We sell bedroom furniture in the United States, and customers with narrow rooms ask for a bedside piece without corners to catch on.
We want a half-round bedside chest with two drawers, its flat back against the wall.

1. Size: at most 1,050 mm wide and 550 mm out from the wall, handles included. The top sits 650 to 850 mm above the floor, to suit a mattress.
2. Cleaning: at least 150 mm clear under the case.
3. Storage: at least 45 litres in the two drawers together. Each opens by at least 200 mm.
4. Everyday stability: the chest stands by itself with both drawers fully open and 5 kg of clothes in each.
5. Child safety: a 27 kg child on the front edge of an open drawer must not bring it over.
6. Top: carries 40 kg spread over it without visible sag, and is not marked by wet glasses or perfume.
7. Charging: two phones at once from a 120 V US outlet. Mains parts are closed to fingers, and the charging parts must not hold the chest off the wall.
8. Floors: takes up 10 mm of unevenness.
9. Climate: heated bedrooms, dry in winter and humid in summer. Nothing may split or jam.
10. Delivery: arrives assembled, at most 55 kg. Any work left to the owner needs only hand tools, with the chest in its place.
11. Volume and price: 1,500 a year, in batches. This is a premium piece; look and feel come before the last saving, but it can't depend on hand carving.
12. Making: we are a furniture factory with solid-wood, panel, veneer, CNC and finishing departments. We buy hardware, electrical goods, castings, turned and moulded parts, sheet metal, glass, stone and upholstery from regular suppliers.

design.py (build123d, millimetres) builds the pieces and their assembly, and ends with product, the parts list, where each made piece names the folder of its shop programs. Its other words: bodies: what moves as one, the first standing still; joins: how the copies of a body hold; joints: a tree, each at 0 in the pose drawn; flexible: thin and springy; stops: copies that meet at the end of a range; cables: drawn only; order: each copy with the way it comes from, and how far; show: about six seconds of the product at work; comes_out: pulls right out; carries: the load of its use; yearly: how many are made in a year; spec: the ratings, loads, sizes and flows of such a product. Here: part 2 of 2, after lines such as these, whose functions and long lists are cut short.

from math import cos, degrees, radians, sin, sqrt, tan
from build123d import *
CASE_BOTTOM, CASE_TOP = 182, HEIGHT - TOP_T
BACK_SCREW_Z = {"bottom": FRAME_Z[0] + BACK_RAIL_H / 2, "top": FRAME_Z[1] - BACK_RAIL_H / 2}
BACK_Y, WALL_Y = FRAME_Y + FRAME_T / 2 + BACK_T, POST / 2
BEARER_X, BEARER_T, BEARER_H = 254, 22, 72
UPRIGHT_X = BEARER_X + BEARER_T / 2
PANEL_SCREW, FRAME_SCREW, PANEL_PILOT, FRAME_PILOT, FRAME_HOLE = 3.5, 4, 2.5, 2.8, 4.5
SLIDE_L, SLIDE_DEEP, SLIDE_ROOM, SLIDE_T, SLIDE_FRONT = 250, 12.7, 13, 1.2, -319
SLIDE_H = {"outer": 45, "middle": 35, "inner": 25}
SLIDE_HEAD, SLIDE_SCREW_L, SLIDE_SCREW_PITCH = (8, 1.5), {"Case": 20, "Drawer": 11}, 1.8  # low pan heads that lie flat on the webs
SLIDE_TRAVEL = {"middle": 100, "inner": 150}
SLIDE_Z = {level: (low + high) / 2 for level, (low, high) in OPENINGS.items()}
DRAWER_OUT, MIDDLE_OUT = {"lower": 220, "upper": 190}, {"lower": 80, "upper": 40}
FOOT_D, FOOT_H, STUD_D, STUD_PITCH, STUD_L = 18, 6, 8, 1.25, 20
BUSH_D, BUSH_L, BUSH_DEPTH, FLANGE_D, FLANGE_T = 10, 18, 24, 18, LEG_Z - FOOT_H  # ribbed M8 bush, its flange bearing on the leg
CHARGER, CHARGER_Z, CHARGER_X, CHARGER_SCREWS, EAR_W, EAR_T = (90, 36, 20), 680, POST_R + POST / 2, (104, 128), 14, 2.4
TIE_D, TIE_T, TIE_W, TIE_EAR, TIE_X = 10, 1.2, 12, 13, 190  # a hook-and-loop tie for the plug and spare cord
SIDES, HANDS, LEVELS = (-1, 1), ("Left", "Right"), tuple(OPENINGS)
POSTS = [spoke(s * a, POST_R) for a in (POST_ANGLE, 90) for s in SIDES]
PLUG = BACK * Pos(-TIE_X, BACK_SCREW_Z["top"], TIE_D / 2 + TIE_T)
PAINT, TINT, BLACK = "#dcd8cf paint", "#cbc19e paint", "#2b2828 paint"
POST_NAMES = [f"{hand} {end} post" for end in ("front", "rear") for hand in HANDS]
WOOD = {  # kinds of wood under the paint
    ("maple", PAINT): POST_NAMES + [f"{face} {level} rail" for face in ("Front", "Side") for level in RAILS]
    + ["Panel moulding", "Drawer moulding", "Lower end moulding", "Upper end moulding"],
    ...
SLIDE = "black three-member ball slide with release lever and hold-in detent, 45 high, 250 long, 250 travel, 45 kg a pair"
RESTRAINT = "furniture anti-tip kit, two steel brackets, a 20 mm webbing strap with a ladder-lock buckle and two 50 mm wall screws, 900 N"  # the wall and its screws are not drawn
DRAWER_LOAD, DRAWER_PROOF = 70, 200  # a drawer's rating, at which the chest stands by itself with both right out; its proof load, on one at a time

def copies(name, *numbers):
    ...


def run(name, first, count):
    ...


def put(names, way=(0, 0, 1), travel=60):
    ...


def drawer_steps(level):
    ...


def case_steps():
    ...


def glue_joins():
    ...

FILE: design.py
def slide_joints(level):
    """Each middle member floats between its stops, and has its whole travel while the drawer is about half open."""
    # A drawer rides on both of its middle members, and comes right out when both latches are pressed
    def joint(name, on, side, out, travel, **more):
        at = [side * (BEARER_X - SLIDE_DEEP / 2), SLIDE_FRONT, SLIDE_Z[level]]
        return {"name": name, "type": "slide", "on": on, "moves": name, "at": at, "axis": [0, -1, 0], "range": [-out, travel - out], **more}
    drawer, out, half_open = f"{level} drawer", MIDDLE_OUT[level], SLIDE_L / 2 - DRAWER_OUT[level]
    return [joint(f"{level} left slide", "case", -1, out, SLIDE_TRAVEL["middle"], after={drawer: half_open + 2 * out - SLIDE_TRAVEL["middle"]}),
            joint(f"{level} right slide", "case", 1, out, SLIDE_TRAVEL["middle"], after={drawer: half_open}),
            joint(drawer, f"{level} left slide", -1, DRAWER_OUT[level] - out, SLIDE_TRAVEL["inner"])]


def drawer_at(level, end):
    return {joint["name"]: joint["range"][end] for joint in slide_joints(level)}


product = {
    "name": "Demilune two-drawer chest",
    "yearly": 1500,
    "pieces": {
        **{name: {"folder": name.lower().replace(" ", "_").replace("-", "_"), "material": wood, "finish": finish} for (wood, finish), names in WOOD.items() for name in names},
        "Knob": {"folder": "knob", "material": "zinc", "finish": "nickel"},
        "Stone top": {"bought": "honed dark grey stone slab 914 x 482 x 22, cut to template", "material": "stone", "finish": "#5c5b61 paint", "grams": 20000},  # bare, sealed stone of this colour
        # The slides are blackened steel, and their own detents hold the drawers shut
        **{f"Slide {member} member": {"bought": SLIDE, "material": "zinc steel", "finish": BLACK, "grams": grams} for member, grams in zip(SLIDE_H, (134, 127, 101))},
        "Slide latch": {"bought": SLIDE, "material": "acetal (POM)", "finish": "black plastic", "grams": 1, "flexible": True},
        "Rail dowel": {"bought": "wood dowel 10 x 40, beech, fluted", "material": "beech", "finish": "beech", "grams": 2},
        "Dowel": {"bought": "wood dowel 8 x 30, beech, fluted", "material": "beech", "finish": "beech", "grams": 1},
        "Foot bush": {"bought": "drive-in ribbed threaded insert for wood, M8 x 18, flanged", "material": "zinc steel", "finish": "zinc steel", "grams": 6,
                      "threads": [{"male": False, "d": STUD_D, "pitch": STUD_PITCH, "from": [0, 0, 0], "to": [0, 0, BUSH_L]}]},
        "Levelling foot": {"bought": "levelling foot, fixed base M8 x 20, base 18, 100 kg", "material": "zinc steel", "finish": "#9a9a9c plastic", "grams": 11,  # a steel stud in a nylon base
                           "threads": [{"male": True, "d": STUD_D, "pitch": STUD_PITCH, "from": [0, 0, FOOT_H], "to": [0, 0, FOOT_H + STUD_L]}]},
        "USB charger": {"bought": "sealed surface-mount USB-A and USB-C charger with cord and strain relief, 120 V to 5 V 3 A, fused, double insulated", "material": "PC V0", "finish": "white plastic", "grams": 150},
        "Plug": {"bought": "moulded flat two-blade plug (NEMA 1-15P), 12 thick, cord out at the side, on the charger's round cord, 125 V 10 A", "material": "pvc", "finish": "white plastic", "grams": 12},
        "Cord tie": {"bought": "hook-and-loop cord tie 12 x 150 with a screw eyelet, black", "material": "webbing", "finish": "black plastic", "grams": 1, "flexible": True},
        "Restraint bracket": {"bought": RESTRAINT, "material": "mild steel", "finish": "zinc steel", "grams": 28},
        "Restraint strap": {"bought": RESTRAINT, "material": "webbing", "finish": "white plastic", "grams": 4, "flexible": True},
        "Restraint buckle": {"bought": RESTRAINT, "material": "acetal (POM)", "finish": "white plastic", "grams": 3},
        "Knob washer": {"bought": "large or penny washer ISO7093 M4, 12 x 1, zinc steel", "material": "mild steel", "finish": "zinc steel", "grams": 0.8},
        **{f"{use} slide screw": {"bought": f"low pan-head wood screw for drawer slides, 4 x {length}, cross recess", "material": "mild steel", "finish": "blackened steel",
                                  "threads": [{"male": True, "d": FRAME_SCREW, "pitch": -SLIDE_SCREW_PITCH, "from": [0, 0, 0], "to": [0, 0, -length]}]} for use, length in SLIDE_SCREW_L.items()},
        "Knob screw": {"bought": "ISO7045 M4x30"}, "Fitting screw": {"bought": "TAPPING 4.2x19"},
        "Bracket screw": {"bought": "TAPPING 4.2x25"},
        "Bearer screw": {"bought": "TAPPING 4.2x38"}, "Drawer bottom screw": {"bought": "WOOD 3.5x20"}, "Sub-top screw": {"bought": "WOOD 3.5x30"},
        "Dust bottom screw": {"bought": "WOOD 3.5x16"}, "Back screw": {"bought": "WOOD 3.5x16"},
    },
    "bodies": {
        "case": ["Left front post-1"],
        **{f"{level} {hand} slide": [f"Slide middle member-{2 * n + k}"] for n, level in enumerate(LEVELS) for k, hand in ((1, "left"), (2, "right"))},
        **{f"{level} drawer": [name for step in drawer_steps(level) for name in step["put"]] for level in LEVELS},
        **{f"foot {n}": [f"Levelling foot-{n}"] for n in (1, 2, 3, 4)},
    },
    "joins": glue_joins() + [["Cord tie-1", "Plug-1", "tie"]]
    + [[f"Foot bush-{n}", f"{post}-1", "press"] for n, post in enumerate(POST_NAMES, 1)]
    + [["Restraint strap-1", bracket, "tie"] for bracket in copies("Restraint bracket", 1, 2)],
    "joints": slide_joints("lower") + slide_joints("upper") + [
        {"name": f"foot {n}", "type": "screw", "on": "case", "moves": f"foot {n}", "at": list(place.position), "axis": [0, 0, -1], "pitch": STUD_PITCH, "range": [0, 360 * STUD_L / STUD_PITCH], "comes_out": True}
        for n, place in enumerate(POSTS, 1)],
    "stops": [{"joint": joint, "at": drawer_at(level, end)[joint], "between": [f"Slide {part}-{2 * n + 1}", f"Slide middle member-{2 * n + 1}"]} for n, level in enumerate(LEVELS)
              for joint, parts in ((f"{level} drawer", ("inner member", "latch")), (f"{level} left slide", ("outer member", "outer member"))) for end, part in enumerate(parts)],
    "cables": [{"d": 4, "finish": "white plastic", "through": [  # the charger's 1.8 m cord is drawn short
        ["case", [CHARGER_X - 75, BACK_Y + CHARGER[2] / 2, CHARGER_Z - CHARGER[1] / 2], [0, 0, -1]], ["case", [UPRIGHT_X, 12, CASE_BOTTOM + 100], [-1, 0, 0]],
        ["case", [TIE_X - 50, 12, BACK_SCREW_Z["top"] - 60], [0, 0, 1]], ["case", list((PLUG * Pos(0, 11)).position), [0, 0, -1]]]}],
    "order": case_steps() + [step for level in LEVELS for step in ({"group": level, "steps": drawer_steps(level)}, put("@" + level, (0, -1, 0), 260))],
    "show": [{"move": {**drawer_at("lower", 0), **drawer_at("upper", 0)}, "seconds": 1.5}, {"move": drawer_at("upper", 1), "seconds": 1.2},
             {"move": drawer_at("upper", 0), "seconds": 1.1}, {"move": drawer_at("lower", 1), "seconds": 1.2},
             {"move": {name: 0 for level in LEVELS for name in drawer_at(level, 0)}, "seconds": 1}],
    "carries": [{"on": ["Stone top-1"], "newtons": 500}] + [{"on": [bottom], "newtons": DRAWER_LOAD} for bottom in run("Drawer bottom", 1, 2)],
    "spec": {"grams": 48000, "size": [914, None, 762], "volts": 120, "watts": 15,
             "loads": [{"on": bottom, "newtons": DRAWER_PROOF, "way": [0, 0, -1]} for bottom in run("Drawer bottom", 1, 2)]},
}
